**Kick-off: scraper plane for veneer and figured wood**

Cabinetmakers and restorers tell us that a bench plane tears curly grain, and that a hand-held card scraper leaves wide faces uneven and burns their thumbs. We will make a two-handed scraper plane: a thin blade with a burnished hook, carried in a flat-soled tool. Plan for 2,000 a year.

**Use**
- The user sets the blade's lean anywhere from upright to 25 degrees forward, to within 1 degree, and locks it. Setting the lean and changing the blade need no tools.
- It must take the trade's replacement blades, 73 mm wide and 1.5 to 2.5 mm thick. Our own blade must let the user turn a hook with a hand burnisher.
- One hand pushes with up to 150 N and the other presses down with up to 100 N. Drag on the edge reaches 150 N. Fingers put up to 1.2 N m on any control. Nothing may slip or yield.

**Size and mass**
- The sole is at least 200 mm long, to bridge hollows, and flat within 0.08 mm.
- The whole tool fits a chest compartment 270 x 100 x 125 mm, with the blade set flush at any lean.
- Mass is between 1.5 and 2.1 kg: enough to damp chatter, not enough to tire the arms.

**Surroundings and service**
- It works in dry workshops, with wood dust and sweaty hands.
- Handles break. They must come off with a screwdriver, and their fastenings must use the bench-plane thread, 7/32 inch with 20 threads an inch, so that owners find spares.

**Shop**
We are a specialist hand-tool maker with turning, milling, grinding, woodworking and painting in house. Outside we can call on foundries for iron, bronze and aluminium, forges, plastics moulders, sheet-metal and laser shops, heat treaters, platers and the usual hardware catalogues.

## Design

### What the blade asks of the tool

The edge sees 150 N of drag backward and at most 100 N upward. Those are small loads for metal. The fingers are harsher: 1.2 N m on a fine screw makes more than 1,000 N. The parts that clamp the blade are therefore sized by the user's grip, and the sole by flatness and mass.

### Keeping the edge in a narrow mouth

The blade must swing through 25 degrees while its edge stays in one slot. A pivot 40 mm up, level with the hands, would be easy to reach, but the edge would travel about 18 mm along the sole and leave a gaping mouth. I put the pivot 10 mm above the sole. The blade's front face lies 7.6 mm ahead of it, so the edge moves only from 7.6 mm ahead (upright) to 3.7 mm (25 degrees). A mouth 9.5 mm long covers this. Upright, a 2.5 mm blade still leaves 1.5 mm in front for the shaving.

The low pivot also keeps the adjuster's load small. Drag acts 10 mm below the pivot and the adjuster about 30 mm above it, so it carries 150 x 10 / 29.4 = 51 N.

### An iron body

An aluminium casting would be light and easy to machine. The body takes about 155 cm³, which is 1.1 kg in iron but 0.4 kg in aluminium. That would put the whole tool near 1.15 kg, below the limit. I choose grey iron, sand cast, stress relieved before the sole is ground.

The sole is 236 mm long, 86 mm wide and 6.5 mm thick. The mouth is 76 mm wide, which leaves 5 mm of sole on each side. Cheeks bridge that weak place. They rise to 43.5 mm at the hump and thin from about 4.6 mm at the root to about 3.7 mm, as the draft asks. The mouth has rounded ends for the cutter. Heavy places at the front handle's boss and the adjuster's post get risers in the foundry.

### Setting and locking the lean

A notched quadrant is quick, but even steps of 2 degrees at a 31 mm radius are teeth of 1.1 mm, which dust would fill. A slotted arm with a wing nut has no fine control. I use a 5/16-18 rod hinged to the blade holder 31.5 mm above the pivot. It passes through a post on the body, with a nut on each side. One turn is 1.411 mm, or about 2.6 degrees, so a quarter turn sets 0.65 degree. The same quarter turn lowers the edge by about 0.05 mm at 18 degrees of lean, which serves as fine feed.

The hinge moves on an arc, so the rod tilts from 2.8 degrees one way to 2.1 the other. Flat nuts on a flat post would bear on one edge and bend the rod. Both faces of the post are therefore parts of one 15 mm ball, and each brass nut has a 90 degree cup. The cup touches in a full ring however the rod tilts. The 9 mm hole clears the 7.94 mm rod. Finger torque of 1.2 N m squeezes the ball with about 600 N (an effective arm of 2 mm at friction 0.15), against the 51 N that tries to move it.

The ball's centre lies 19 mm behind the hinge when the blade is upright. The front nut takes 13 mm of that and the hinge lug 4.5, so 1.5 mm is left, about one turn of slack.

The range takes nearly ten turns and upright has no stop, so counted turns alone would not tell the lean. The rod therefore carries a scale. A flat on its top, 1 mm deep, reaches below the thread's root and costs the nuts under a quarter of their thread. Six lines cross it, one for every 5 degrees, and the last one bared by the back of the rear nut gives the lean: six show when the blade is upright, one at 25 degrees. In between, the user counts quarter turns from the nearest line.

A degree is 0.52 mm of rod near 25 degrees, where it is least. The parts are to be held so that a line stands within 0.2 mm of its place against the locked nut, and the eye may miss by 0.1 mm: 0.3 / 0.52 = 0.58 degree. Half a quarter turn adds 0.34, which makes 0.92 degree.

### Gripping blades of different thickness

A wedge grips well, but a mallet has to set it and each tap shifts the edge. A plate screwed down at one height would hold the blade near the screw and let it chatter at the mouth. I use a cap that rocks on two pins. A thumbscrew pushes the blade 35 mm above the pins, and the reaction swings a lip onto it about 21.5 mm below them.

At 1.2 N m the screw gives about 1,070 N (an effective arm of 1.1 mm), and the lip 1,070 x 35 / 21.5 = 1,740 N. Each pin carries half the sum, 1,400 N. Only 1.9 mm of iron lies in front of the pin at the wing's outer end, so holder and cap are ductile iron, not grey.

With an ordinary 0.8 N m the two forces add to about 1,870 N. Friction of 0.15 on both faces holds 560 N along the blade, against at most 100 N from the work. A quarter turn back frees it by 0.35 mm.

A 73 mm blade between cheeks 77 mm apart leaves no room for pins. The holder's wings therefore rise above the cheeks and spread over them to 88 mm.

### The blade

The blade is O1 tool steel, 73 x 112.5 x 1.6 mm, laser cut, hardened, tempered to 52 HRC and ground. At full hardness a burnisher would chip the edge rather than turn it. The 45 degree bevel faces the rear handle. The blade stands at most 5 mm below its bed, so full drag bends it to 150 x 5 / 31 = 24 MPa.

### Two handles on trade threads

Both handles are rosewood, each drawn down by one 7/32-20 steel stud and a slotted brass barrel nut. The tote's grain runs fore and aft, so that its toe and horn don't snap across short grain. One stud alone would let the tote twist. Two flats on the stud's boss and two on a nub 37 mm ahead key it with 0.2 mm of play.

A push of 150 N, 55 mm above the seat, tips the tote about its toe. The stud resists on a 48 mm lever, so it takes about 170 N, under 15 MPa, to which the nut's tightening adds. The knob is turned and sits on a 12 mm spigot.

### Making and buying at 2,000 a year

The three castings suit sand moulds: pattern cost is modest, and only the working faces are milled. Screw, nuts and barrel nuts are turned from brass bar, which doesn't rust under sweaty hands. The rod is turned from free-cutting steel, its eye and flat are milled and the scale's lines engraved. The tote is routed from both sides. The pins are bought: two 5 x 14 dowels for the pivots, two hardened 5 x 12 dowels for the cap and a 4 x 14 coiled pin for the hinge. Body and cap are painted black where they aren't machined.

### Putting it together

1. Fit the tote with its stud and barrel nut.
2. Pass the rod, flat side up and carrying its front nut, through the post and run on the rear nut.
3. Join cap, screw and holder with the cap pins.
4. Lower the holder between the cheeks, then press in the pivot pins and the hinge pin.
5. Fit the knob, and last the blade.

The dowels can be driven inward to free the holder or the cap.

### Check against the brief

- **Lean 0 to 25 degrees, within 1 degree, no tools:** range and setting by hand are met, the accuracy isn't shown. A quarter turn is 0.7 degree at worst, but the 0.92 degree above rests on an allowed 0.3 mm. The tolerances from pivot to scale line, with the play of the pins, must be added up before release.
- **Blades 73 mm wide, 1.5 to 2.5 mm thick:** met; 1.4 mm of side play in the holder, and 5 mm between its bed and the cap's bar. The thumbscrew alone frees the blade, so changing it needs no tools.
- **Hook by hand burnisher:** to be tested at 52 HRC. The softer edge needs burnishing more often.
- **150 N push and drag, 100 N down:** to be tested. The sums above give low stresses, but the tote's pockets have play fore and aft, so only the tension of its stud keeps it from sliding. How much that takes, and how much is left as the wood shrinks, has to be worked out first.
- **1.2 N m on the controls:** to be tested. The screw's 6 mm neck sees 28 MPa of shear, but the strength of the wing roots isn't shown. Their stress at 1,400 N a side must be set against the iron's proof strength before release, and the roots thickened if the stress is too high.
- **Sole length:** met, 236 mm against at least 200.
- **Flat within 0.08 mm:** to be tested; it rests on stress relief and grinding.
- **Compartment 270 x 100 x 125 mm:** met at 239 x 88 x 112.5 mm, blade upright.
- **Mass 1.5 to 2.1 kg:** met, 1.85 kg.
- **Handles off with a screwdriver, 7/32-20 thread:** met by the slotted barrel nuts, 5.56 mm with a pitch of 1.27 mm.
- **Dust and sweaty hands:** not shown. Sole, sides, holder and rod are bare iron and steel, so their rust protection has to be chosen, and the adjuster tried in dust.

Weak spots I accept:
- The knob overhangs the toe by 3 mm, and the wings stand 1 to 2 mm outside the sole on each side.
- At 25 degrees about 17 mm is left between thumbscrew and knob.
- The lean scale has no numbers, so the user counts its lines.
- The tote's boss has no riser, so the first casting must be sectioned there.
- The studs have no drive of their own and are run in by hand.

design.py (build123d, millimetres) builds the pieces and their assembly, and ends with product, the parts list, where each made piece names the folder of its shop programs. Its other words: bodies: what moves as one, the first standing still; joins: how the copies of a body hold; joints: a tree, each at 0 in the pose drawn; after: joints that move first; holds_by: the pair that keeps a setting, or hand, or load; stops: copies that meet at the end of a range; loops: pins that close a linkage; order: each copy with the way it comes from, and how far; show: about six seconds of the product at work; comes_out: pulls right out; digs: goes into the ground; carries: the load of its use; yearly: how many are made in a year; spec: the ratings, loads, sizes and flows of such a product.

FILE: design.py
"""Scraper plane with a tilting blade holder."""
from math import cos, pi, radians, sin, sqrt, tan

from build123d import *


# Threads and pins
ADJUST_D, ADJUST_PITCH = 7.94, 1.411  # 5/16-18 UNC: adjusting rod and clamp screw
STUD_D, TAP_D, STUD_PITCH = 5.4, 5.56, 1.27
# Plain dowels, flush outside. Driven inward they free the holder or the cap, whose bores run right through
PIN_D, PIN_LENGTH, CAP_PIN_LENGTH = 5, 14, 12  # ISO 2338 m6 for the holder, hardened ISO 8734 m6 for the cap
PIN_TIGHT, WING_TIGHT = 0.01, 0.02  # in the cheeks, whose grey iron bears little, and in the ductile wings
PIN_PLAY = 0.03  # in the holder's knuckle and the cap's bar
HINGE_D, HINGE_LENGTH, HINGE_BORE, EYE_D = 4, 14, 2.5, 4.05  # ISO 8750 coiled pin, and the rod's eye that runs on it

# Castings: the body is grey iron, stress relieved; holder and cap carry the clamp's force, and are ductile iron 500-7
DRAFT, BODY_DRAFT, ROOM_DRAFT = 2, 1.2, 1.5
STOCK = 2  # on the machined faces of holder and cap

# Body: x runs from heel to toe, from the holder's pivot
HALF_WIDTH, SIDE_R = 43, 520
HEEL_X, TOE_X, CORNERS_X, CORNER_R = -106, 115.5, (-101.5, 108.5), 3
TAIL_X, TAIL_R, TAIL_FILLET = -120.5, 13, 10  # carries the back of the tote
SOLE, SOLE_STOCK, SIDE_STOCK = 6.5, 2.5, 3.2
CHEEK, CHEEK_ROUND, ROOT_FILLET = 4.8, 2, 3
CHEEK_LINE = [(-103, 7), (-98.5, 11), (-88.5, 15), (-77.5, 21), (-67, 29), (-54.5, 37.5), (-43, 42), (-32, 43.5), (-14, 41),
              (3, 35.5), (18.5, 29.5), (33, 24), (47, 20.5), (72, 15.5), (94, 11.5), (103, 9.5), (110, 7)]
PIVOT_Z = 10
POST_X, POST_THICK, POST_R, POST_ROUND = -21, 8, 10.5, 1.2
# Both faces of the post are parts of one ball. The nuts' cups close on it, and seat all round however the rod tilts
BALL_R, BALL_FILLET, POST_HOLE = 7.5, 2, 9
SPOT_X, SPOT_R = 3.5, 13.75  # spot faces round the ball, from the post's middle
RIB_X, RIB_ROUND = 7, 2  # a rib up each face of the post carries the ball's stock
STAY_FROM, STAY_TO, STAY_THICK = (POST_X - 1, 6, 23.5), (-98, 27.5, 5.5), 4
MOUTH_REAR, MOUTH_FRONT, MOUTH_HALF, MOUTH_R = 0.5, 10, 38, 3
WELL_Z, WELL_HALF, WELL_R = 3.2, 12, 5.5  # milled well for the holder's knuckle
DIP = [(-9, SOLE), (-3, 5), (11, 5), (19, SOLE)]  # the floor sinks toward the mouth
PAD_R, PAD_Y = 5.5, 37.4  # pads inside the cheeks, round the pivots
BOSS_D, BOSS_HEIGHT, BOSS_STOCK = 12, 8.5, 1.5  # stud bosses: the knob's is milled round, the tote's to two flats
BOSS_SHIFT = 1.4  # the foot of the tote's boss lies ahead of its stud
NUB_X, NUB_D, NUB_FLATS, NUB_HEIGHT = -68, 11, 7, 3  # its flats and those of the boss keep the tote from twisting
STUD_DEPTH, STUD_TAP, STUD_HOLE, STUD_CORE, STUD_THREAD = 7.5, 10, 12.2, 4.3, 14  # blind holes and ends of the studs

# Holder, cap and blade: x is square to the bed and z runs up it, from the pivot
LEAN = 18
BED, HOLDER_BACK, HOLDER_PARTING = 6, 1, 4
HOLDER_HALF, PLATE_HALF = 37.2, 36
KNUCKLE_R, HOLDER_TOP_R = 5, 10
WING_Y = 44
WING = [(37, 5.7, 3), (41, 5.3, 2.8), (WING_Y + STOCK + 0.2, 3.8, 2)]  # y, front radius, rear radius
HINGE_X, HINGE_Z, LUG_R = -2, 31.5, 4.5
ROD_Z = PIVOT_Z + HINGE_Z * cos(radians(LEAN)) - HINGE_X * sin(radians(LEAN))  # the rod lies level
EYE_THICK, SLOT_WIDTH, SLOT_LENGTH = 4, 4.3, 16
CAP_X, CAP_Z, SCREW_Z = 16, 33.5, 68.5
CAP_BACK, CAP_WEB, CAP_HALF, BAR_R = 12.5, 4, 37, 5
RIM_LINE, RIM_WIDTH, RIM_HEIGHT = [(40, 35.5), (18, 52.5), (5.5, 69)], 6.5, 6.5
CAP_BOSS_R, CAP_BOSS_X, CAP_BOSS_ROUND, CAP_BLEND = 9.8, 23.5, 4.5, 2
LIP_Z, APRON_BACK = 9.5, 11
CAP_RELIEF, CAP_RELIEF_Z = 1.5, SCREW_Z - 5  # milled behind the boss, so that the cap opens for a blade 3.2 thick
BLADE_WIDTH, BLADE_LENGTH, BLADE_THICK = 73, 112.5, 1.6
BEVEL = 45  # faces the tote; the blade is spring tempered, and the user burnishes the hook
BLADE_FACE = BED + BLADE_THICK
EDGE_Z = (BLADE_FACE * sin(radians(LEAN)) - PIVOT_Z) / cos(radians(LEAN))  # set flush with the sole, from where it is fed into the work

# Adjusters
HEAD_D, NUT_D, RIM, RIM_CHAMFER = 25, 26, 5, 0.5
GROOVE, GROOVE_DEPTH, KNURL_PITCH, KNURL_DEPTH = 1, 0.6, 1, 0.35
SCREW_LENGTH = 22.5
RELIEF_D, RELIEF_LENGTH, TIP_CHAMFER = 6, 3, 1.2
NUT_OFFSET = 8  # from the post's middle to a seated nut's rim
NOSE_R, NOSE_Z = 7, 4.7  # the nut's nose, from the ball's centre
CUP_R = BALL_R * sqrt(2) - NOSE_Z  # mouth of the 90 degree cup that lies on the ball
ROD_LENGTH, ROD_THREAD, EYE_LENGTH = 51, 47, 5.5  # from the hinge, but the thread from the rod's free end
SCALE_LEANS, SCALE_FLAT, SCALE_LEAD = range(0, 26, 5), 1, 1.5  # the flat is cut below the thread's root, and begins ahead of the first line
LINE_WIDTH, LINE_DEPTH = 0.25, 0.2

# Handles
KNOB_X, KNOB_HEIGHT, KNOB_FOOT_ROUND = 96.5, 49, 1.5
KNOB_LINE = [(15.2, 0), (15.2, 3.5), (7.5, 11), (22.3, 27), (22.3, 43), (10, KNOB_HEIGHT), (0, KNOB_HEIGHT)]
KNOB_RADII = [4, 9, 22, 11.5, 24]
TOTE_THICK, TOTE_ROUND = 25, 12
TOTE_BACK, TOTE_BACK_RADII = [(-119.5, -6), (-118, 44), (-84.5, 89), (-135, 116)], [60, 14]
TOTE_FRONT, TOTE_FRONT_RADII = [(-54, -6), (-54, 13), (-92.5, 27.5), (-27.5, 112)], [13, 19]
TOTE_TOP = [(-120, 110.5), (-80, 101), (-44, 76)]
HORN, HORN_R, HORN_Z = [(-5, 13.3), (-27, 10.7), (-47, 5.5)], 6, 72  # the horn's flank, seen along the stud
TOTE_STUD_X, TOTE_STUD_ANGLE, TOTE_HEIGHT = -106.5, 23, 96  # the height is taken along the stud
BORE_D, WOOD_PLAY = 6.5, 0.2
BOSS_POCKET, NUB_POCKET, NUB_POCKET_DEPTH, POCKET_R = 18, 15, 5, 3.2  # pockets under the tote: close on the flats, long for the cast ends
BARREL_D, BARREL_CROWN, COUNTERBORE_D = 11, 0.4, 11.2
BARREL_LENGTH, BARREL_TAP, BARREL_HOLE = 22, 15, 17.2  # tapped deep, to take up the wood as it shrinks
BARREL_GRIP = 8  # of the stud in the nut, when new
BARREL_SLOT, BARREL_SLOT_DEPTH = 1.2, 2
RECESS_DEPTH = BOSS_HEIGHT + 1.5
TOTE_KEYS = [(TOTE_STUD_X + BOSS_SHIFT, BOSS_POCKET, BOSS_D), (NUB_X, NUB_POCKET, NUB_FLATS)]  # x, length, width across the flats

# Frames
HOLDER = Location((0, 0, PIVOT_Z), (0, LEAN, 0))
KNOB_AXIS = Plane.XY.move(Pos(KNOB_X, 0, SOLE))
TOTE_AXIS = Plane(Location((TOTE_STUD_X, 0, SOLE), (0, TOTE_STUD_ANGLE, 0)))
POST_AXIS = Plane((POST_X, 0, ROD_Z), z_dir=(1, 0, 0))
BELOW, ABOVE = (Align.CENTER, Align.CENTER, Align.MAX), (Align.CENTER, Align.CENTER, Align.MIN)


def stud_length(height):
    return height - BARREL_LENGTH - BOSS_HEIGHT + STUD_DEPTH + BARREL_GRIP


def drilled(d, depth):
    """A blind hole with its drill point, down from the current places."""
    Cylinder(d / 2, depth, align=BELOW, mode=Mode.SUBTRACT)
    with Locations((0, 0, -depth)):
        Cone(0, d / 2, d / 2 / tan(radians(59)), align=BELOW, mode=Mode.SUBTRACT)


def boat(stock=0):
    """Sides, toe and heel of the sole."""
    heel, toe = [(x + stock * x / abs(x), HALF_WIDTH + stock - SIDE_R + sqrt(SIDE_R**2 - x**2)) for x in CORNERS_X]
    with BuildSketch() as outline:
        with BuildLine():
            for side in (-1, 1):
                ThreePointArc((heel[0], side * heel[1]), (0, side * (HALF_WIDTH + stock)), (toe[0], side * toe[1]))
            for (x, y), tip in ((heel, HEEL_X - stock), (toe, TOE_X + stock)):
                ThreePointArc((x, y), (tip, 0), (x, -y))
        make_face()
    return outline.sketch


def sole_outline():
    with BuildSketch() as outline:
        add(boat())
        fillet(outline.vertices(), CORNER_R)
        with Locations((TAIL_X + TAIL_R, 0)):
            Circle(TAIL_R)
        fillet(outline.vertices().sort_by(Axis.X)[:2], TAIL_FILLET)
    return outline.sketch


def body_room():
    """The hollow between the cheeks."""
    with BuildPart() as room:
        with BuildSketch():
            for side, mode in ((1, Mode.ADD), (-1, Mode.INTERSECT)):
                with Locations((0, side * (HALF_WIDTH - SIDE_R))):
                    Circle(SIDE_R - CHEEK, mode=mode)
            Rectangle(300, 100, mode=Mode.INTERSECT)
        extrude(amount=50, taper=-ROOM_DRAFT)
        with BuildSketch(Plane.XZ):
            with BuildLine():
                floor = FilletPolyline((-140, SOLE), *DIP, (140, SOLE), radius=8)
                Polyline(floor @ 1, (140, 60), (-140, 60), floor @ 0)
            make_face()
        extrude(amount=50, both=True, mode=Mode.INTERSECT)
        fillet([e for e in room.edges() if e.center().Z < SOLE + 1 and abs(e.center().Y) > 10], ROOT_FILLET)
    return room.part


def body_stay():
    """A rib that falls from the post to a corner of the heel."""
    with BuildPart() as stay:
        run = Vector(STAY_TO) - Vector(STAY_FROM)
        ridge = Plane(STAY_FROM, x_dir=run.cross(Vector(0, 0, -1)), z_dir=run)
        with BuildSketch(Plane((*STAY_FROM[:2], SOLE - 0.2), x_dir=ridge.x_dir, z_dir=(run.X, run.Y, 0))):
            Rectangle(STAY_THICK + 2 * ROOT_FILLET, ROOT_FILLET, align=(Align.CENTER, Align.MIN))
            with Locations([(side * (STAY_THICK / 2 + ROOT_FILLET), ROOT_FILLET + 0.1) for side in (1, -1)]):
                Circle(ROOT_FILLET, mode=Mode.SUBTRACT)
        extrude(amount=run.length)
        split(bisect_by=Plane(ridge.origin, z_dir=-ridge.y_dir).offset(STAY_THICK / 2))
        with BuildSketch(ridge) as rib:
            Trapezoid(STAY_THICK + 1.4, 20, 90 - DRAFT, align=(Align.CENTER, Align.MAX))
            fillet(rib.vertices().group_by(Axis.Y)[-1], STAY_THICK / 2 - 0.1)
        extrude(amount=run.length)
    return stay.part


def body_post(half_width, half_thick, edge):
    """A drafted upright with a round top, about the rod."""
    with BuildPart() as post:
        with BuildSketch(Plane.YZ.offset(POST_X)) as front:
            Trapezoid(2 * half_width + 2 * (ROD_Z + half_width) * tan(radians(DRAFT)), ROD_Z + half_width, 90 - DRAFT, align=(Align.CENTER, Align.MIN))
            fillet(front.vertices().group_by(Axis.Y)[-1], half_width)
        extrude(amount=2 * half_thick, both=True)
        with BuildSketch(Plane.XZ), Locations((POST_X, 0)):
            Trapezoid(2 * half_thick + 2 * ROD_Z * tan(radians(BODY_DRAFT)), 60, 90 - BODY_DRAFT, align=(Align.CENTER, Align.MIN))
        extrude(amount=2 * half_width, both=True, mode=Mode.INTERSECT)
        fillet([e for f in post.faces() if abs(f.normal_at().X) > 0.9 for e in f.edges() if e.center().Z > 1], edge)
    return post.part


def body_casting():
    """The raw casting, with stock on the sole, the sides, the pivot pads, the ball and the bosses."""
    room, stay = body_room(), body_stay()
    post, rib = body_post(POST_R, POST_THICK / 2, POST_ROUND), body_post(BALL_R, RIB_X, RIB_ROUND)
    with BuildPart() as body:
        # sole and cheeks
        with BuildSketch(Plane.XZ):
            with BuildLine():
                Spline(CHEEK_LINE)
                Polyline(CHEEK_LINE[-1], (130, CHEEK_LINE[-1][1]), (130, -5), (-130, -5), (-130, CHEEK_LINE[0][1]), CHEEK_LINE[0])
            make_face()
        extrude(amount=50, both=True)
        add(room, mode=Mode.SUBTRACT)
        fillet([e for e in body.edges() if e.center().Z > 15 and abs(e.center().Y) < HALF_WIDTH], CHEEK_ROUND)
        # pivot pads
        with BuildPart():
            with BuildSketch(Plane.XZ.offset(HALF_WIDTH - 1)) as face:
                Trapezoid(2 * PAD_R + 2, PIVOT_Z + PAD_R, 90 - DRAFT, align=(Align.CENTER, Align.MIN))
                fillet(face.vertices().group_by(Axis.Y)[-1], PAD_R)
            extrude(amount=PAD_Y - HALF_WIDTH - 1)
            split(bisect_by=Plane(origin=(0, STOCK - PAD_Y, PIVOT_Z), z_dir=(0, -1, -tan(radians(DRAFT)))))
            mirror(about=Plane.XZ)
        # post and stud bosses
        add(post)
        with Locations(KNOB_AXIS):
            Cone(BOSS_D / 2 + BOSS_STOCK + 1, BOSS_D / 2 + BOSS_STOCK, BOSS_HEIGHT, align=ABOVE)
        with BuildSketch(Plane.XY.offset(SOLE)), Locations((TOTE_STUD_X + BOSS_SHIFT, 0)):
            Ellipse(BOSS_D / 2 + BOSS_SHIFT, BOSS_D / 2 + BOSS_STOCK + 1)
        with BuildSketch(TOTE_AXIS.offset(BOSS_HEIGHT)):
            Ellipse(TAP_D, BOSS_D / 2 + BOSS_STOCK)
        loft()
        floor = body.faces().filter_by(Plane.XY).filter_by_position(Axis.Z, SOLE - 0.1, SOLE + 0.1)
        fillet([e for f in floor for w in f.inner_wires() for e in w.edges() if e.center().X > NUB_X], ROOT_FILLET)
        # the post's ribs and stays, and the tote's nub
        add([rib, stay, stay.mirror(Plane.XZ)])
        with Locations((NUB_X, 0, SOLE)):
            Cone(NUB_D / 2, NUB_D / 2 - 1, NUB_HEIGHT, align=ABOVE)
        # outline, drafted from the underside
        with BuildPart(mode=Mode.INTERSECT):
            extrude(Pos(0, 0, -SOLE_STOCK) * boat(SIDE_STOCK), 55, taper=BODY_DRAFT)
            with Locations((TAIL_X + TAIL_R, 0, -SOLE_STOCK)):
                Cone(TAIL_R + SIDE_STOCK, TAIL_R + SIDE_STOCK - 1, 30, align=ABOVE)
    return body.part


def ball_relief():
    """What is milled from the post's front face to leave the ball."""
    with BuildPart() as relief:
        with BuildSketch(Plane.XZ * Pos(POST_X, ROD_Z)) as section:
            with Locations((SPOT_X, 0)):
                Rectangle(BALL_R, SPOT_R, align=(Align.MIN, Align.MIN))
            Circle(BALL_R, mode=Mode.SUBTRACT)
            fillet(section.vertices().group_by(Axis.X)[0], BALL_FILLET)
        revolve(axis=Axis(POST_AXIS.origin, POST_AXIS.z_dir))
    return relief.part


def make_body():
    relief = ball_relief()
    with BuildPart() as body:
        add(body_casting())
        extrude(sole_outline(), 60, mode=Mode.INTERSECT)
        # well and mouth
        with BuildSketch(Plane.XY.offset(WELL_Z)):
            RectangleRounded(2 * WELL_HALF, 2 * PAD_Y, WELL_R)
        extrude(amount=20, mode=Mode.SUBTRACT)
        with BuildSketch(), Locations(((MOUTH_REAR + MOUTH_FRONT) / 2, 0)):
            RectangleRounded(MOUTH_FRONT - MOUTH_REAR, 2 * MOUTH_HALF, MOUTH_R)
        extrude(amount=SOLE + 0.3, mode=Mode.SUBTRACT)
        # the knob's spigot, and the flats that key the tote
        with BuildSketch(Plane.XY.offset(SOLE)):
            with Locations((KNOB_X, 0)):
                Circle(BOSS_D)
                Circle(BOSS_D / 2, mode=Mode.SUBTRACT)
            for x, length, flats in TOTE_KEYS:
                with Locations((x, 0)):
                    Rectangle(length, flats + BOSS_D)
                    Rectangle(length, flats, mode=Mode.SUBTRACT)
        extrude(amount=2 * BOSS_HEIGHT, mode=Mode.SUBTRACT)
        # the post's ball and hole
        add([relief, relief.mirror(POST_AXIS)], mode=Mode.SUBTRACT)
        with Locations(POST_AXIS):
            Hole(POST_HOLE / 2, 2 * BALL_R)
        # pivot holes and stud holes
        with Locations(Plane.XZ * Pos(0, PIVOT_Z)):
            Hole((PIN_D - PIN_TIGHT) / 2)
        with Locations(KNOB_AXIS.offset(BOSS_HEIGHT), TOTE_AXIS.offset(BOSS_HEIGHT)):
            Cylinder(TAP_D / 2, STUD_TAP, align=BELOW, mode=Mode.SUBTRACT)
            drilled(STUD_CORE, STUD_HOLE)
    return body.part


def holder_casting():
    """The raw casting, with stock on the bed, the wings' faces and the knuckle's ends."""
    parting = Plane.YZ.offset(HOLDER_PARTING)
    with BuildPart() as wing:
        for y, front, rear in [(PLATE_HALF - 4, *WING[0][1:]), *WING]:
            with BuildSketch(Plane.XZ.offset(y)) as section:
                back, flare = HOLDER_PARTING - rear, (CAP_X - HOLDER_PARTING) * tan(radians(DRAFT))
                Polygon((back, CAP_Z - front - flare), (CAP_X + front, CAP_Z - front + 0.1), (CAP_X + front, CAP_Z + front - 0.1), (back, CAP_Z + front + flare), align=None)
                fillet(section.vertices().group_by(Axis.X)[-1], front - 0.2)
                fillet(section.vertices().group_by(Axis.X)[0], rear)
        loft()
        with BuildSketch():
            outer, inner = WING_Y + STOCK, HOLDER_HALF - STOCK
            Polygon((HOLDER_BACK + 0.3, -inner + 2), (0, -outer + 0.2), (HOLDER_PARTING, -outer), (24, -outer + 0.6), (24, -inner - 0.3), (BED, -inner + 0.3), (BED, -inner + 2), align=None)
        extrude(amount=50, mode=Mode.INTERSECT)
    with BuildPart() as holder:
        # bed plate
        with BuildSketch(parting) as plate:
            with BuildLine():
                foot = Polyline((0, -KNUCKLE_R), (PLATE_HALF, -KNUCKLE_R), (PLATE_HALF, CAP_Z + 5.5))
                crown = CenterArc((0, SCREW_Z), HOLDER_TOP_R, 30, 60)
                TangentArc(crown @ 0, foot @ 1, tangent=-(crown % 0))
                mirror(about=Plane.YZ)
            make_face()
        extrude(plate.sketch, BED + STOCK - HOLDER_PARTING, taper=DRAFT)
        extrude(plate.sketch, HOLDER_BACK - HOLDER_PARTING, taper=DRAFT)
        # knuckle and hinge lug
        for x, z, r, half in ((0, 0, KNUCKLE_R, HOLDER_HALF + STOCK), (HINGE_X, HINGE_Z, LUG_R, HINGE_LENGTH / 2 + 0.2)):
            with BuildPart() as bead:
                with BuildSketch(parting) as root, Locations((0, z)):
                    Rectangle(2 * half, 2 * r + 0.3)
                extrude(root.sketch, x - r - HOLDER_PARTING, taper=DRAFT)
                fillet(bead.edges().filter_by(Axis.Y).group_by(Axis.X)[0], r - 0.3)
                extrude(root.sketch, BED + STOCK - HOLDER_PARTING, taper=DRAFT)
        back = holder.faces().filter_by(Axis.X).sort_by(SortBy.AREA)[-2:].sort_by(Axis.X)[0]
        fillet(back.inner_wires()[0].edges(), 2)
        add([wing.part, wing.part.mirror(Plane.XZ)])
    return holder.part


def make_holder():
    with BuildPart() as holder:
        add(holder_casting())
        # bed, wing faces and the knuckle's ends
        with Locations((BED, 0, 0)):
            Box(30, 2 * HOLDER_HALF, 200, align=(Align.MIN, Align.CENTER, Align.CENTER), mode=Mode.SUBTRACT)
        Box(60, 2 * WING_Y, 200, mode=Mode.INTERSECT)
        with Locations((0, HOLDER_HALF + 5, 0), (0, -HOLDER_HALF - 5, 0)):
            Box(20, 10, 20, mode=Mode.SUBTRACT)
        # slot for the rod's eye
        with BuildSketch(Plane.YZ.offset(HINGE_X + LUG_R)), Locations((0, HINGE_Z)):
            SlotOverall(SLOT_LENGTH, SLOT_WIDTH, rotation=90)
        extrude(amount=-3 * LUG_R, mode=Mode.SUBTRACT)
        # pin holes
        with Locations(Plane.XZ):
            Hole((PIN_D + PIN_PLAY) / 2)
        with Locations(Plane.XZ * Pos(CAP_X, CAP_Z)):
            Hole((PIN_D - WING_TIGHT) / 2)
        with Locations(Plane.XZ * Pos(HINGE_X, HINGE_Z)):
            Cylinder(HINGE_D / 2, HINGE_LENGTH + 2, mode=Mode.SUBTRACT)
    return holder.part

def cap_casting():
    """The raw casting, with stock on the lip and the bar's ends."""
    back = Plane.YZ.offset(CAP_BACK)
    with BuildPart() as rim:
        with BuildLine(back) as path:
            ThreePointArc(RIM_LINE)
        with BuildSketch(Plane(path.line @ 0, x_dir=(1, 0, 0), z_dir=path.line % 0)):
            Ellipse(RIM_HEIGHT, RIM_WIDTH / 2)
            split(bisect_by=Plane.YZ)
        sweep()
    with BuildPart() as cap:
        # apron and web
        with BuildSketch(Plane.XZ):
            with BuildLine():
                top, toe = (CAP_BACK + CAP_WEB + 0.5, CAP_Z - 4), (CAP_BACK + 1, LIP_Z + 0.3)
                Polyline(top, (CAP_BACK + CAP_WEB, CAP_Z), (CAP_BACK + CAP_WEB, SCREW_Z), (CAP_BACK, SCREW_Z), (CAP_BACK, LIP_Z), toe)
                TangentArc(top, toe, tangent=(0, -1))
            make_face()
        extrude(amount=CAP_HALF, both=True)
        with BuildSketch(back):
            with BuildLine():
                flank = ThreePointArc((PLATE_HALF, CAP_Z + 4), *RIM_LINE[1:])
                Polyline(flank @ 0, (PLATE_HALF, 0), (0, 0))
                Line(flank @ 1, (0, RIM_LINE[-1][1]))
                mirror(about=Plane.YZ)
            make_face()
        extrude(amount=RIM_HEIGHT, taper=DRAFT, mode=Mode.INTERSECT)
        # cross bar and rims
        with BuildSketch(Plane.XZ) as bar, Locations((CAP_BACK, CAP_Z)):
            Trapezoid(2 * BAR_R + 0.5, CAP_X + BAR_R - CAP_BACK, 90 - DRAFT, rotation=-90, align=(Align.CENTER, Align.MIN))
            fillet(bar.vertices().group_by(Axis.X)[-1], BAR_R)
        extrude(amount=CAP_HALF + 2, both=True)
        add([rim.part, rim.part.mirror(Plane.XZ)])
        with BuildSketch(back):
            Rectangle(2 * (CAP_HALF + STOCK), 200)
        extrude(amount=15, taper=DRAFT, mode=Mode.INTERSECT)
        # screw boss
        with BuildPart() as boss:
            with Locations(back * Pos(0, SCREW_Z)):
                Cone(CAP_BOSS_R, CAP_BOSS_R - 0.4, CAP_BOSS_X - CAP_BACK, align=ABOVE)
            fillet(boss.edges().sort_by(Axis.X)[-1], CAP_BOSS_ROUND)
        # the boss blends into the rims, and all three into the web
        web = cap.faces().filter_by(Plane.YZ).filter_by_position(Axis.X, CAP_BACK + 1, CAP_BACK + RIM_HEIGHT).sort_by(Axis.Z)[-1]
        saddles = [e for e in cap.edges(Select.NEW) if e.geom_type == GeomType.BSPLINE]
        fillet([*web.edges().sort_by(Axis.Z)[1:], *saddles], CAP_BLEND)
        # lip, and back of apron and bar
        with BuildPart():
            with BuildSketch(Plane.XZ):
                Polygon((CAP_BACK, LIP_Z), (CAP_BACK, CAP_Z + 8), (APRON_BACK, CAP_Z + 3), (APRON_BACK, LIP_Z + 10),
                        (BLADE_FACE - STOCK, LIP_Z + 1.8), (BLADE_FACE - STOCK, LIP_Z + 0.3), align=None)
            extrude(amount=CAP_HALF + STOCK, both=True)
            with BuildSketch(back):
                Rectangle(2 * PLATE_HALF, 200)
                with Locations((0, CAP_Z)):
                    Rectangle(2 * (CAP_HALF + STOCK), 2 * BAR_R + 0.5)
            extrude(amount=-10, taper=DRAFT, mode=Mode.INTERSECT)
    return cap.part


def make_cap():
    with BuildPart() as cap:
        add(cap_casting())
        with Locations((BLADE_FACE, 0, 0)):
            Box(30, 2 * CAP_HALF, 200, align=(Align.MIN, Align.CENTER, Align.CENTER), mode=Mode.INTERSECT)
        with Locations((CAP_BACK + CAP_RELIEF, 0, CAP_RELIEF_Z)):
            Box(10, 2 * CAP_HALF, 30, align=(Align.MAX, Align.CENTER, Align.MIN), mode=Mode.SUBTRACT)
        with Locations(Plane.XZ * Pos(CAP_X, CAP_Z)):
            Hole((PIN_D + PIN_PLAY) / 2)
        with Locations(Plane.YZ * Pos(0, SCREW_Z)):
            Hole(ADJUST_D / 2, 30)
    return cap.part


def make_blade():
    """It lies on its front face, with the edge on the x axis."""
    with BuildPart() as blade:
        with BuildSketch(Plane.YZ):
            Polygon((0, 0), (BLADE_LENGTH, 0), (BLADE_LENGTH, BLADE_THICK), (BLADE_THICK / tan(radians(BEVEL)), BLADE_THICK), align=None)
        extrude(amount=BLADE_WIDTH / 2, both=True)
    return blade.part


def make_pin(length):
    with BuildPart() as pin:  # the outer end, at the origin, is linished flush after fitting, and is drawn so at full length
        Cylinder(PIN_D / 2, length, align=ABOVE)
        chamfer(pin.edges().sort_by(Axis.Z)[-1], 0.5)
    return pin.part


def make_pivot_pin():
    return make_pin(PIN_LENGTH)


def make_cap_pin():
    return make_pin(CAP_PIN_LENGTH)


def make_hinge_pin():
    with BuildPart() as pin:
        Cylinder((HINGE_D + PIN_TIGHT) / 2, HINGE_LENGTH, align=ABOVE)
        chamfer(pin.edges().filter_by(GeomType.CIRCLE), 0.4)
        Hole(HINGE_BORE / 2)
    return pin.part


def banded_rim(d, z):
    """Half section of a rim with two knurled bands, from z up."""
    r, c = d / 2, RIM_CHAMFER
    groove = (z + (RIM - GROOVE) / 2, z + (RIM + GROOVE) / 2)
    return [(r - c, z), (r, z + c), (r, groove[0]), (r - GROOVE_DEPTH, groove[0]), (r - GROOVE_DEPTH, groove[1]), (r, groove[1]), (r, z + RIM - c), (r - c, z + RIM)]


def knurl(d, z):
    """Straight knurl across a rim, from z up."""
    with BuildSketch(Plane.XY.offset(z), mode=Mode.PRIVATE) as teeth, PolarLocations(d / 2 - KNURL_DEPTH, round(pi * d / KNURL_PITCH)):
        Polygon((0, 0), (0.4, -0.4), (0.4, 0.4), align=None)
    extrude(teeth.sketch, RIM, dir=(0, 0, 1), mode=Mode.SUBTRACT)


def make_clamp_screw():
    """The head stands on z = 0."""
    r = ADJUST_D / 2
    with BuildPart() as screw:
        with BuildSketch(Plane.XZ):
            Polygon((0, -SCREW_LENGTH), (r - TIP_CHAMFER, -SCREW_LENGTH), (r, TIP_CHAMFER - SCREW_LENGTH), (r, -RELIEF_LENGTH),
                    (RELIEF_D / 2, -RELIEF_LENGTH), (RELIEF_D / 2, 0), *banded_rim(HEAD_D, 0), (0, RIM), align=None)
        revolve()
        knurl(HEAD_D, 0)
    return screw.part


def make_adjusting_nut():
    """The origin is the centre of the post's ball, and the cup faces down on it."""
    with BuildPart() as nut:
        with BuildSketch(Plane.XZ):
            Polygon((0, NOSE_Z + CUP_R), (CUP_R, NOSE_Z), (NOSE_R, NOSE_Z), *banded_rim(NUT_D, NUT_OFFSET), (0, NUT_OFFSET + RIM), align=None)
        revolve()
        knurl(NUT_D, NUT_OFFSET)
        Hole(ADJUST_D / 2, NUT_OFFSET + RIM)
    return nut.part


def scale_line(lean):
    """From the hinge to the back of the seated rear nut, along the rod."""
    hinge = Location((0, 0, PIVOT_Z), (0, lean, 0)) * Pos(HINGE_X, 0, HINGE_Z)
    return (hinge.position - POST_AXIS.origin).length + NUT_OFFSET + RIM


def make_adjusting_rod():
    """The eye is at the origin, and the rod runs down from it."""
    r = ADJUST_D / 2
    with BuildPart() as rod:
        Cylinder(r, ROD_LENGTH, align=BELOW)
        chamfer(rod.edges().sort_by(Axis.Z)[0], TIP_CHAMFER)
        Sphere(r, 0, 90, align=None)
        with Locations((0, EYE_THICK / 2 + r, 0), (0, -EYE_THICK / 2 - r, 0)):
            Box(3 * r, 2 * r, 2 * EYE_LENGTH, mode=Mode.SUBTRACT)
        with Locations(Plane.XZ):
            Hole(EYE_D / 2)
        # the lean scale: a flat on top, and lines that the rear nut bares one by one
        with Locations((SCALE_FLAT - r, 0, SCALE_LEAD - scale_line(0))):
            Box(r, 3 * r, ROD_LENGTH, align=(Align.MAX, Align.CENTER, Align.MAX), mode=Mode.SUBTRACT)
        with Locations([(SCALE_FLAT - r, 0, -scale_line(lean)) for lean in SCALE_LEANS]):
            Box(2 * LINE_DEPTH, 3 * r, LINE_WIDTH, align=BELOW, mode=Mode.SUBTRACT)
    return rod.part


def make_stud(height):
    with BuildPart() as stud:
        Cylinder(STUD_D / 2, stud_length(height), align=ABOVE)
        chamfer(stud.edges().filter_by(GeomType.CIRCLE), 0.5)
    return stud.part


def make_knob_stud():
    return make_stud(KNOB_HEIGHT)


def make_tote_stud():
    return make_stud(TOTE_HEIGHT)


def make_barrel_nut():
    """The crown is at the origin."""
    r = BARREL_D / 2
    with BuildPart() as nut:
        with BuildSketch(Plane.XZ):
            with BuildLine():
                TangentArc((0, 0), (r, -BARREL_CROWN), tangent=(1, 0))
                Polyline((r, -BARREL_CROWN), (r, -BARREL_LENGTH), (0, -BARREL_LENGTH), (0, 0))
            make_face()
        revolve()
        Box(2 * BARREL_D, BARREL_SLOT, BARREL_SLOT_DEPTH, align=BELOW, mode=Mode.SUBTRACT)
        with Locations(Plane((0, 0, -BARREL_LENGTH), z_dir=(0, 0, -1))):
            Cylinder(TAP_D / 2, BARREL_TAP, align=BELOW, mode=Mode.SUBTRACT)
            drilled(STUD_CORE, BARREL_HOLE)
    return nut.part


def stud_bore(axis, height):
    """Bore for the stud and counterbore for the barrel nut."""
    with Locations(axis):
        Hole(BORE_D / 2, height)
    with Locations(axis.offset(height - BARREL_LENGTH)):
        Cylinder(COUNTERBORE_D / 2, 2 * BARREL_LENGTH, align=ABOVE, mode=Mode.SUBTRACT)


def make_knob():
    with BuildPart() as knob:
        with BuildSketch(Plane.XZ):
            with BuildLine():
                FilletPolyline(KNOB_LINE, radius=KNOB_RADII)
                Polyline(KNOB_LINE[-1], (0, 0), KNOB_LINE[0])
            make_face()
        revolve()
        fillet(knob.faces().sort_by(Axis.Z)[0].edges(), KNOB_FOOT_ROUND)
        stud_bore(Plane.XY, KNOB_HEIGHT)
        Hole((BOSS_D + WOOD_PLAY) / 2, RECESS_DEPTH)
    return knob.part


def horn_outline():
    with BuildSketch() as horn:
        with BuildLine():
            flank = ThreePointArc(HORN)
            Line(flank @ 0, (HORN[0][0], 0))
            Line(flank @ 1, (HORN[-1][0], 0))
            mirror(about=Plane.XZ)
        make_face()
        fillet(horn.vertices().group_by(Axis.X)[0], HORN_R)
    return horn.sketch


def tote_flanks():
    """The grip's side view, run on past the crown and the base."""
    with BuildSketch() as flanks:
        with BuildLine():
            FilletPolyline(TOTE_BACK, radius=TOTE_BACK_RADII)
            FilletPolyline(TOTE_FRONT, radius=TOTE_FRONT_RADII)
            Line(TOTE_BACK[0], TOTE_FRONT[0])
            Polyline(TOTE_BACK[-1], (-120, 140), (-45, 125), TOTE_FRONT[-1])
        make_face()
    return flanks.sketch


def tote_outline():
    with BuildSketch() as outline:
        with BuildLine():
            ThreePointArc(TOTE_TOP)
            Polyline(TOTE_TOP[-1], (TOTE_TOP[-1][0], SOLE), (-130, SOLE), (-130, 60), TOTE_TOP[0])
        make_face()
        add(tote_flanks(), mode=Mode.INTERSECT)
    return outline.sketch


def make_tote():
    """The grain runs fore and aft, along the toe and the horn; the stud squeezes the grip across it."""
    with BuildPart() as tote:
        extrude(Plane.XZ * tote_flanks(), TOTE_THICK / 2, both=True)
        fillet([e for f in tote.faces().filter_by(Axis.Y) for e in f.edges() if -5 < e.center().Z < 115], TOTE_ROUND)
        extrude(Plane.XZ * tote_outline(), TOTE_THICK, both=True, mode=Mode.INTERSECT)
        # the horn narrows toward its tip
        with BuildSketch(TOTE_AXIS.offset(HORN_Z)):
            with Locations((HORN[0][0], 0)):
                Rectangle(60, 2 * TOTE_THICK, align=(Align.MAX, Align.CENTER))
            add(horn_outline(), mode=Mode.SUBTRACT)
        extrude(amount=40, mode=Mode.SUBTRACT)
        stud_bore(TOTE_AXIS, TOTE_HEIGHT)
        # pockets for the boss and the nub, sunk along the stud
        for (x, length, flats), depth in zip(TOTE_KEYS, (RECESS_DEPTH, NUB_POCKET_DEPTH)):
            with BuildSketch(Plane(Location((x, 0, SOLE), (0, TOTE_STUD_ANGLE, 0)))):
                RectangleRounded(length, flats + WOOD_PLAY, POCKET_R)
            extrude(amount=depth, both=True, mode=Mode.SUBTRACT)
    return tote.part


def point(place):
    return [round(v, 3) for v in place.position]


def thread(male, d, pitch, place, start, end):
    return {"male": male, "d": d, "pitch": pitch, "from": point(place * Pos(0, 0, start)), "to": point(place * Pos(0, 0, end))}


def stud_threads(height):
    return [thread(True, TAP_D, STUD_PITCH, Pos(), z, z + STUD_THREAD) for z in (0, stud_length(height) - STUD_THREAD)]


ADJUST = (ADJUST_D, ADJUST_PITCH)
HINGE = point(HOLDER * Pos(HINGE_X, 0, HINGE_Z))
SCREW = HOLDER * Location((BLADE_FACE + SCREW_LENGTH, 0, SCREW_Z), (0, 90, 0))
CAP_PIVOT = HOLDER * Pos(CAP_X, 0, CAP_Z)
ADJUST_RANGE, LOCK_RUN = [-1765, 2770], 2850  # degrees of the nuts: the blade leans from 31 forward to just past upright
FORWARD, UP, STUD_WAY = list(Plane(HOLDER).x_dir), list(Plane(HOLDER).z_dir), list(TOTE_AXIS.z_dir)

if __name__ == "__main__":
    pin, cap_pin, nut, barrel = make_pivot_pin(), make_cap_pin(), make_adjusting_nut(), make_barrel_nut()
    assembly = Compound(children=[
        Location() * make_body(),  # Body-1
        HOLDER * make_holder(),  # Blade holder-1
        HOLDER * make_cap(),  # Clamp cap-1
        HOLDER * Plane((BLADE_FACE, 0, EDGE_Z), x_dir=(0, -1, 0), z_dir=(-1, 0, 0)).location * make_blade(),  # Blade-1
        SCREW * make_clamp_screw(),  # Clamp screw-1
        *[Location((0, s * HALF_WIDTH, PIVOT_Z), (90 * s, 0, 0)) * pin for s in (-1, 1)],  # Pivot pin
        *[CAP_PIVOT * Location((0, s * WING_Y, 0), (90 * s, 0, 0)) * cap_pin for s in (-1, 1)],  # Cap pin
        Location(HINGE, (90, 0, 0)) * Pos(0, 0, -HINGE_LENGTH / 2) * make_hinge_pin(),  # Hinge pin-1
        Location(HINGE, (0, 90, 0)) * make_adjusting_rod(),  # Adjusting rod-1
        *[Location(POST_AXIS.origin, (0, 90 * s, 0)) * nut for s in (-1, 1)],  # Adjusting nut
        Location() * make_tote(),  # Tote-1
        KNOB_AXIS.location * make_knob(),  # Knob-1
        TOTE_AXIS.offset(BOSS_HEIGHT - STUD_DEPTH).location * make_tote_stud(),  # Tote stud-1
        KNOB_AXIS.offset(BOSS_HEIGHT - STUD_DEPTH).location * make_knob_stud(),  # Knob stud-1
        TOTE_AXIS.offset(TOTE_HEIGHT).location * barrel,  # Barrel nut-1
        KNOB_AXIS.offset(KNOB_HEIGHT).location * Rot(0, 0, 125) * barrel,  # Barrel nut-2
    ])

product = {
    "name": "Scraper plane",
    "yearly": 2000,
    "pieces": {
        "Body": {"folder": "body", "material": "cast iron", "finish": "#56514d cast iron", "inside": "black paint",
                 "threads": [thread(False, TAP_D, STUD_PITCH, axis.location, BOSS_HEIGHT - STUD_TAP, BOSS_HEIGHT) for axis in (KNOB_AXIS, TOTE_AXIS)]},
        "Blade holder": {"folder": "holder", "material": "ductile iron", "finish": "#625d59 cast iron"},
        "Clamp cap": {"folder": "cap", "material": "ductile iron", "finish": "black paint",
                      "threads": [thread(False, *ADJUST, Location((0, 0, SCREW_Z), (0, 90, 0)), CAP_BACK + CAP_RELIEF, CAP_BOSS_X)]},
        "Blade": {"folder": "blade", "material": "tool steel O1", "finish": "blackened steel"},
        "Clamp screw": {"folder": "clamp_screw", "material": "brass C360", "finish": "brass",
                        "threads": [thread(True, *ADJUST, Pos(), -SCREW_LENGTH, -RELIEF_LENGTH)]},
        "Pivot pin": {"bought": f"ISO2338 {PIN_D}x{PIN_LENGTH}", "finish": "#5c5753 steel"},
        "Cap pin": {"bought": f"hardened dowel pin ISO 8734 {PIN_D} m6 x {CAP_PIN_LENGTH}", "material": "bearing steel 100Cr6", "finish": "#5c5753 steel", "grams": 1.8},
        "Hinge pin": {"bought": "coiled spring pin ISO 8750 4 x 14", "material": "spring steel", "finish": "steel", "grams": 0.8},
        "Adjusting rod": {"folder": "adjusting_rod", "material": "free-cutting steel 11SMnPb30", "finish": "steel",
                          "threads": [thread(True, *ADJUST, Pos(), -ROD_LENGTH, ROD_THREAD - ROD_LENGTH)]},
        "Adjusting nut": {"folder": "adjusting_nut", "material": "brass C360", "finish": "brass",
                          "threads": [thread(False, *ADJUST, Pos(), NOSE_Z + CUP_R - ADJUST_D / 2, NUT_OFFSET + RIM)]},
        "Tote": {"folder": "tote", "material": "rosewood", "finish": "rosewood"},
        "Knob": {"folder": "knob", "material": "rosewood", "finish": "rosewood"},
        "Tote stud": {"folder": "tote_stud", "material": "mild steel S235", "finish": "steel", "threads": stud_threads(TOTE_HEIGHT)},
        "Knob stud": {"folder": "knob_stud", "material": "mild steel S235", "finish": "steel", "threads": stud_threads(KNOB_HEIGHT)},
        "Barrel nut": {"folder": "barrel_nut", "material": "brass C360", "finish": "brass",
                       "threads": [thread(False, TAP_D, STUD_PITCH, Pos(), -BARREL_LENGTH, BARREL_TAP - BARREL_LENGTH)]},
    },
    "bodies": {
        "frame": ["Body-1"],
        "holder": ["Blade holder-1", "Cap pin-1", "Cap pin-2", "Hinge pin-1"],
        "cap": ["Clamp cap-1"],
        "screw": ["Clamp screw-1"],
        "blade": ["Blade-1"],
        "rod": ["Adjusting rod-1"],
        "rear nut": ["Adjusting nut-1"],
        "front nut": ["Adjusting nut-2"],
    },
    "joins": [["Pivot pin-1", "Body-1", "press"], ["Pivot pin-2", "Body-1", "press"], ["Cap pin-1", "Blade holder-1", "press"],
              ["Cap pin-2", "Blade holder-1", "press"], ["Hinge pin-1", "Blade holder-1", "press"]],
    "joints": [
        {"name": "lean", "type": "hinge", "on": "frame", "moves": "holder", "at": [0, 0, PIVOT_Z], "axis": [0, 1, 0]},
        # The rear nut draws the rod back, the front nut pushes it forward, and the two lock it on the post.
        {"name": "seat", "type": "ball", "on": "frame", "moves": "rear nut", "at": [POST_X, 0, ROD_Z], "axis": [1, 0, 0]},
        {"name": "adjust", "type": "screw", "on": "rear nut", "moves": "rod", "at": HINGE, "axis": [-1, 0, 0], "pitch": ADJUST_PITCH, "range": ADJUST_RANGE,
         "after": {"lock": LOCK_RUN, "depth": 2}, "holds_by": ["Adjusting nut-2", "Body-1"]},
        {"name": "lock", "type": "screw", "on": "rod", "moves": "front nut", "at": HINGE, "axis": [1, 0, 0], "pitch": ADJUST_PITCH, "range": [0, LOCK_RUN]},
        {"name": "cap", "type": "hinge", "on": "holder", "moves": "cap", "at": point(CAP_PIVOT), "axis": [0, 1, 0], "range": [-8.2, 0],
         "after": {"clamp": 1440}, "holds_by": ["Clamp screw-1", "Blade-1"]},
        {"name": "clamp", "type": "screw", "on": "cap", "moves": "screw", "at": point(SCREW), "axis": FORWARD, "pitch": ADJUST_PITCH, "range": [0, 4300], "comes_out": True},
        # The loose blade has no stop either way; its range begins at the deepest setting, with the edge in the work
        {"name": "depth", "type": "slide", "on": "holder", "moves": "blade", "at": point(HOLDER * Pos(BED, 0, 0)), "axis": UP, "range": [-0.5, 90],
         "after": {"clamp": 90}, "comes_out": True, "holds_by": ["Clamp screw-1", "Blade-1"]},
    ],
    # The hinge pin lies in two lugs, so the rod can't spin.
    "loops": [{"between": ["rod", "holder"], "at": [HINGE[0], s * HINGE_LENGTH / 2, ROD_Z], "axis": [0, 1, 0]} for s in (-1, 1)],
    "stops": [{"joint": "adjust", "at": ADJUST_RANGE[0], "between": ["Blade holder-1", "Body-1"]},
              # Upright, the front nut is caught between the post and the holder's lugs.
              {"joint": "adjust", "at": ADJUST_RANGE[1], "between": ["Adjusting nut-2", "Body-1"]},
              {"joint": "lock", "at": 0, "between": ["Adjusting nut-2", "Body-1"]},
              {"joint": "clamp", "at": 0, "between": ["Clamp screw-1", "Blade-1"]},
              {"joint": "cap", "at": 0, "between": ["Clamp cap-1", "Blade-1"]}],
    "order": [
        {"put": ["Body-1"]},
        {"put": ["Tote stud-1"], "from": STUD_WAY, "travel": 20},
        {"put": ["Tote-1"], "from": STUD_WAY, "travel": 100},
        {"put": ["Barrel nut-1"], "from": STUD_WAY, "travel": 25},
        {"group": "adjuster", "steps": [{"put": ["Adjusting rod-1"]}, {"put": ["Adjusting nut-2"], "from": [-1, 0, 0], "travel": 40}]},
        {"put": ["@adjuster"], "from": [1, 0, 0], "travel": 30},
        {"put": ["Adjusting nut-1"], "path": [[-22, 0, 0], [0, -60, 25]]},
        {"group": "holder", "steps": [
            {"put": ["Clamp cap-1"]},
            {"put": ["Clamp screw-1"], "from": FORWARD, "travel": 20},
            {"put": ["Blade holder-1"], "from": [-v for v in FORWARD], "travel": 25},
            {"put": ["Cap pin-1"], "from": [0, -1, 0], "travel": 20},
            {"put": ["Cap pin-2"], "from": [0, 1, 0], "travel": 20}]},
        {"put": ["@holder"], "path": [[3, 0, 3], [8, 0, 2], [70 * v for v in UP]]},
        {"put": ["Pivot pin-1"], "from": [0, -1, 0], "travel": 20},
        {"put": ["Pivot pin-2"], "from": [0, 1, 0], "travel": 20},
        {"put": ["Hinge pin-1"], "from": [0, -1, 0], "travel": 55},
        {"put": ["Knob stud-1"], "from": [0, 0, 1], "travel": 20},
        {"put": ["Knob-1"], "from": [0, 0, 1], "travel": 50},
        {"put": ["Barrel nut-2"], "from": [0, 0, 1], "travel": 25},
        {"put": ["Blade-1"], "from": UP, "travel": 95},
    ],
    "show": [
        {"move": {"clamp": 180, "lock": 300}, "seconds": 0.6},
        {"move": {"depth": 45}, "seconds": 0.7},
        {"move": {"adjust": 2500, "lock": 2800}, "seconds": 1.4},
        {"move": {"adjust": -950, "lock": 0}, "seconds": 1.6},
        {"move": {"adjust": 0, "lock": 150}, "seconds": 0.6},
        {"move": {"depth": -0.08}, "seconds": 0.7},
        {"move": {"clamp": 0, "lock": 0}, "seconds": 0.6},
    ],
    "digs": ["Blade-1"],
    "carries": [{"on": ["Knob-1"], "newtons": 100}],

    "spec": {
        "size": [239, 88, 110], "grams": 1850,
        "loads": [{"on": "Tote-1", "newtons": 150, "way": [1, 0, 0], "at": point(TOTE_AXIS.offset(60).location)},
                  {"on": "Blade-1", "newtons": 150, "way": [-1, 0, 0], "at": point(HOLDER * Pos(BLADE_FACE, 0, EDGE_Z))},
                  {"joint": "clamp", "newton_metres": 1.2}, {"joint": "lock", "newton_metres": 1.2}],
    },
}
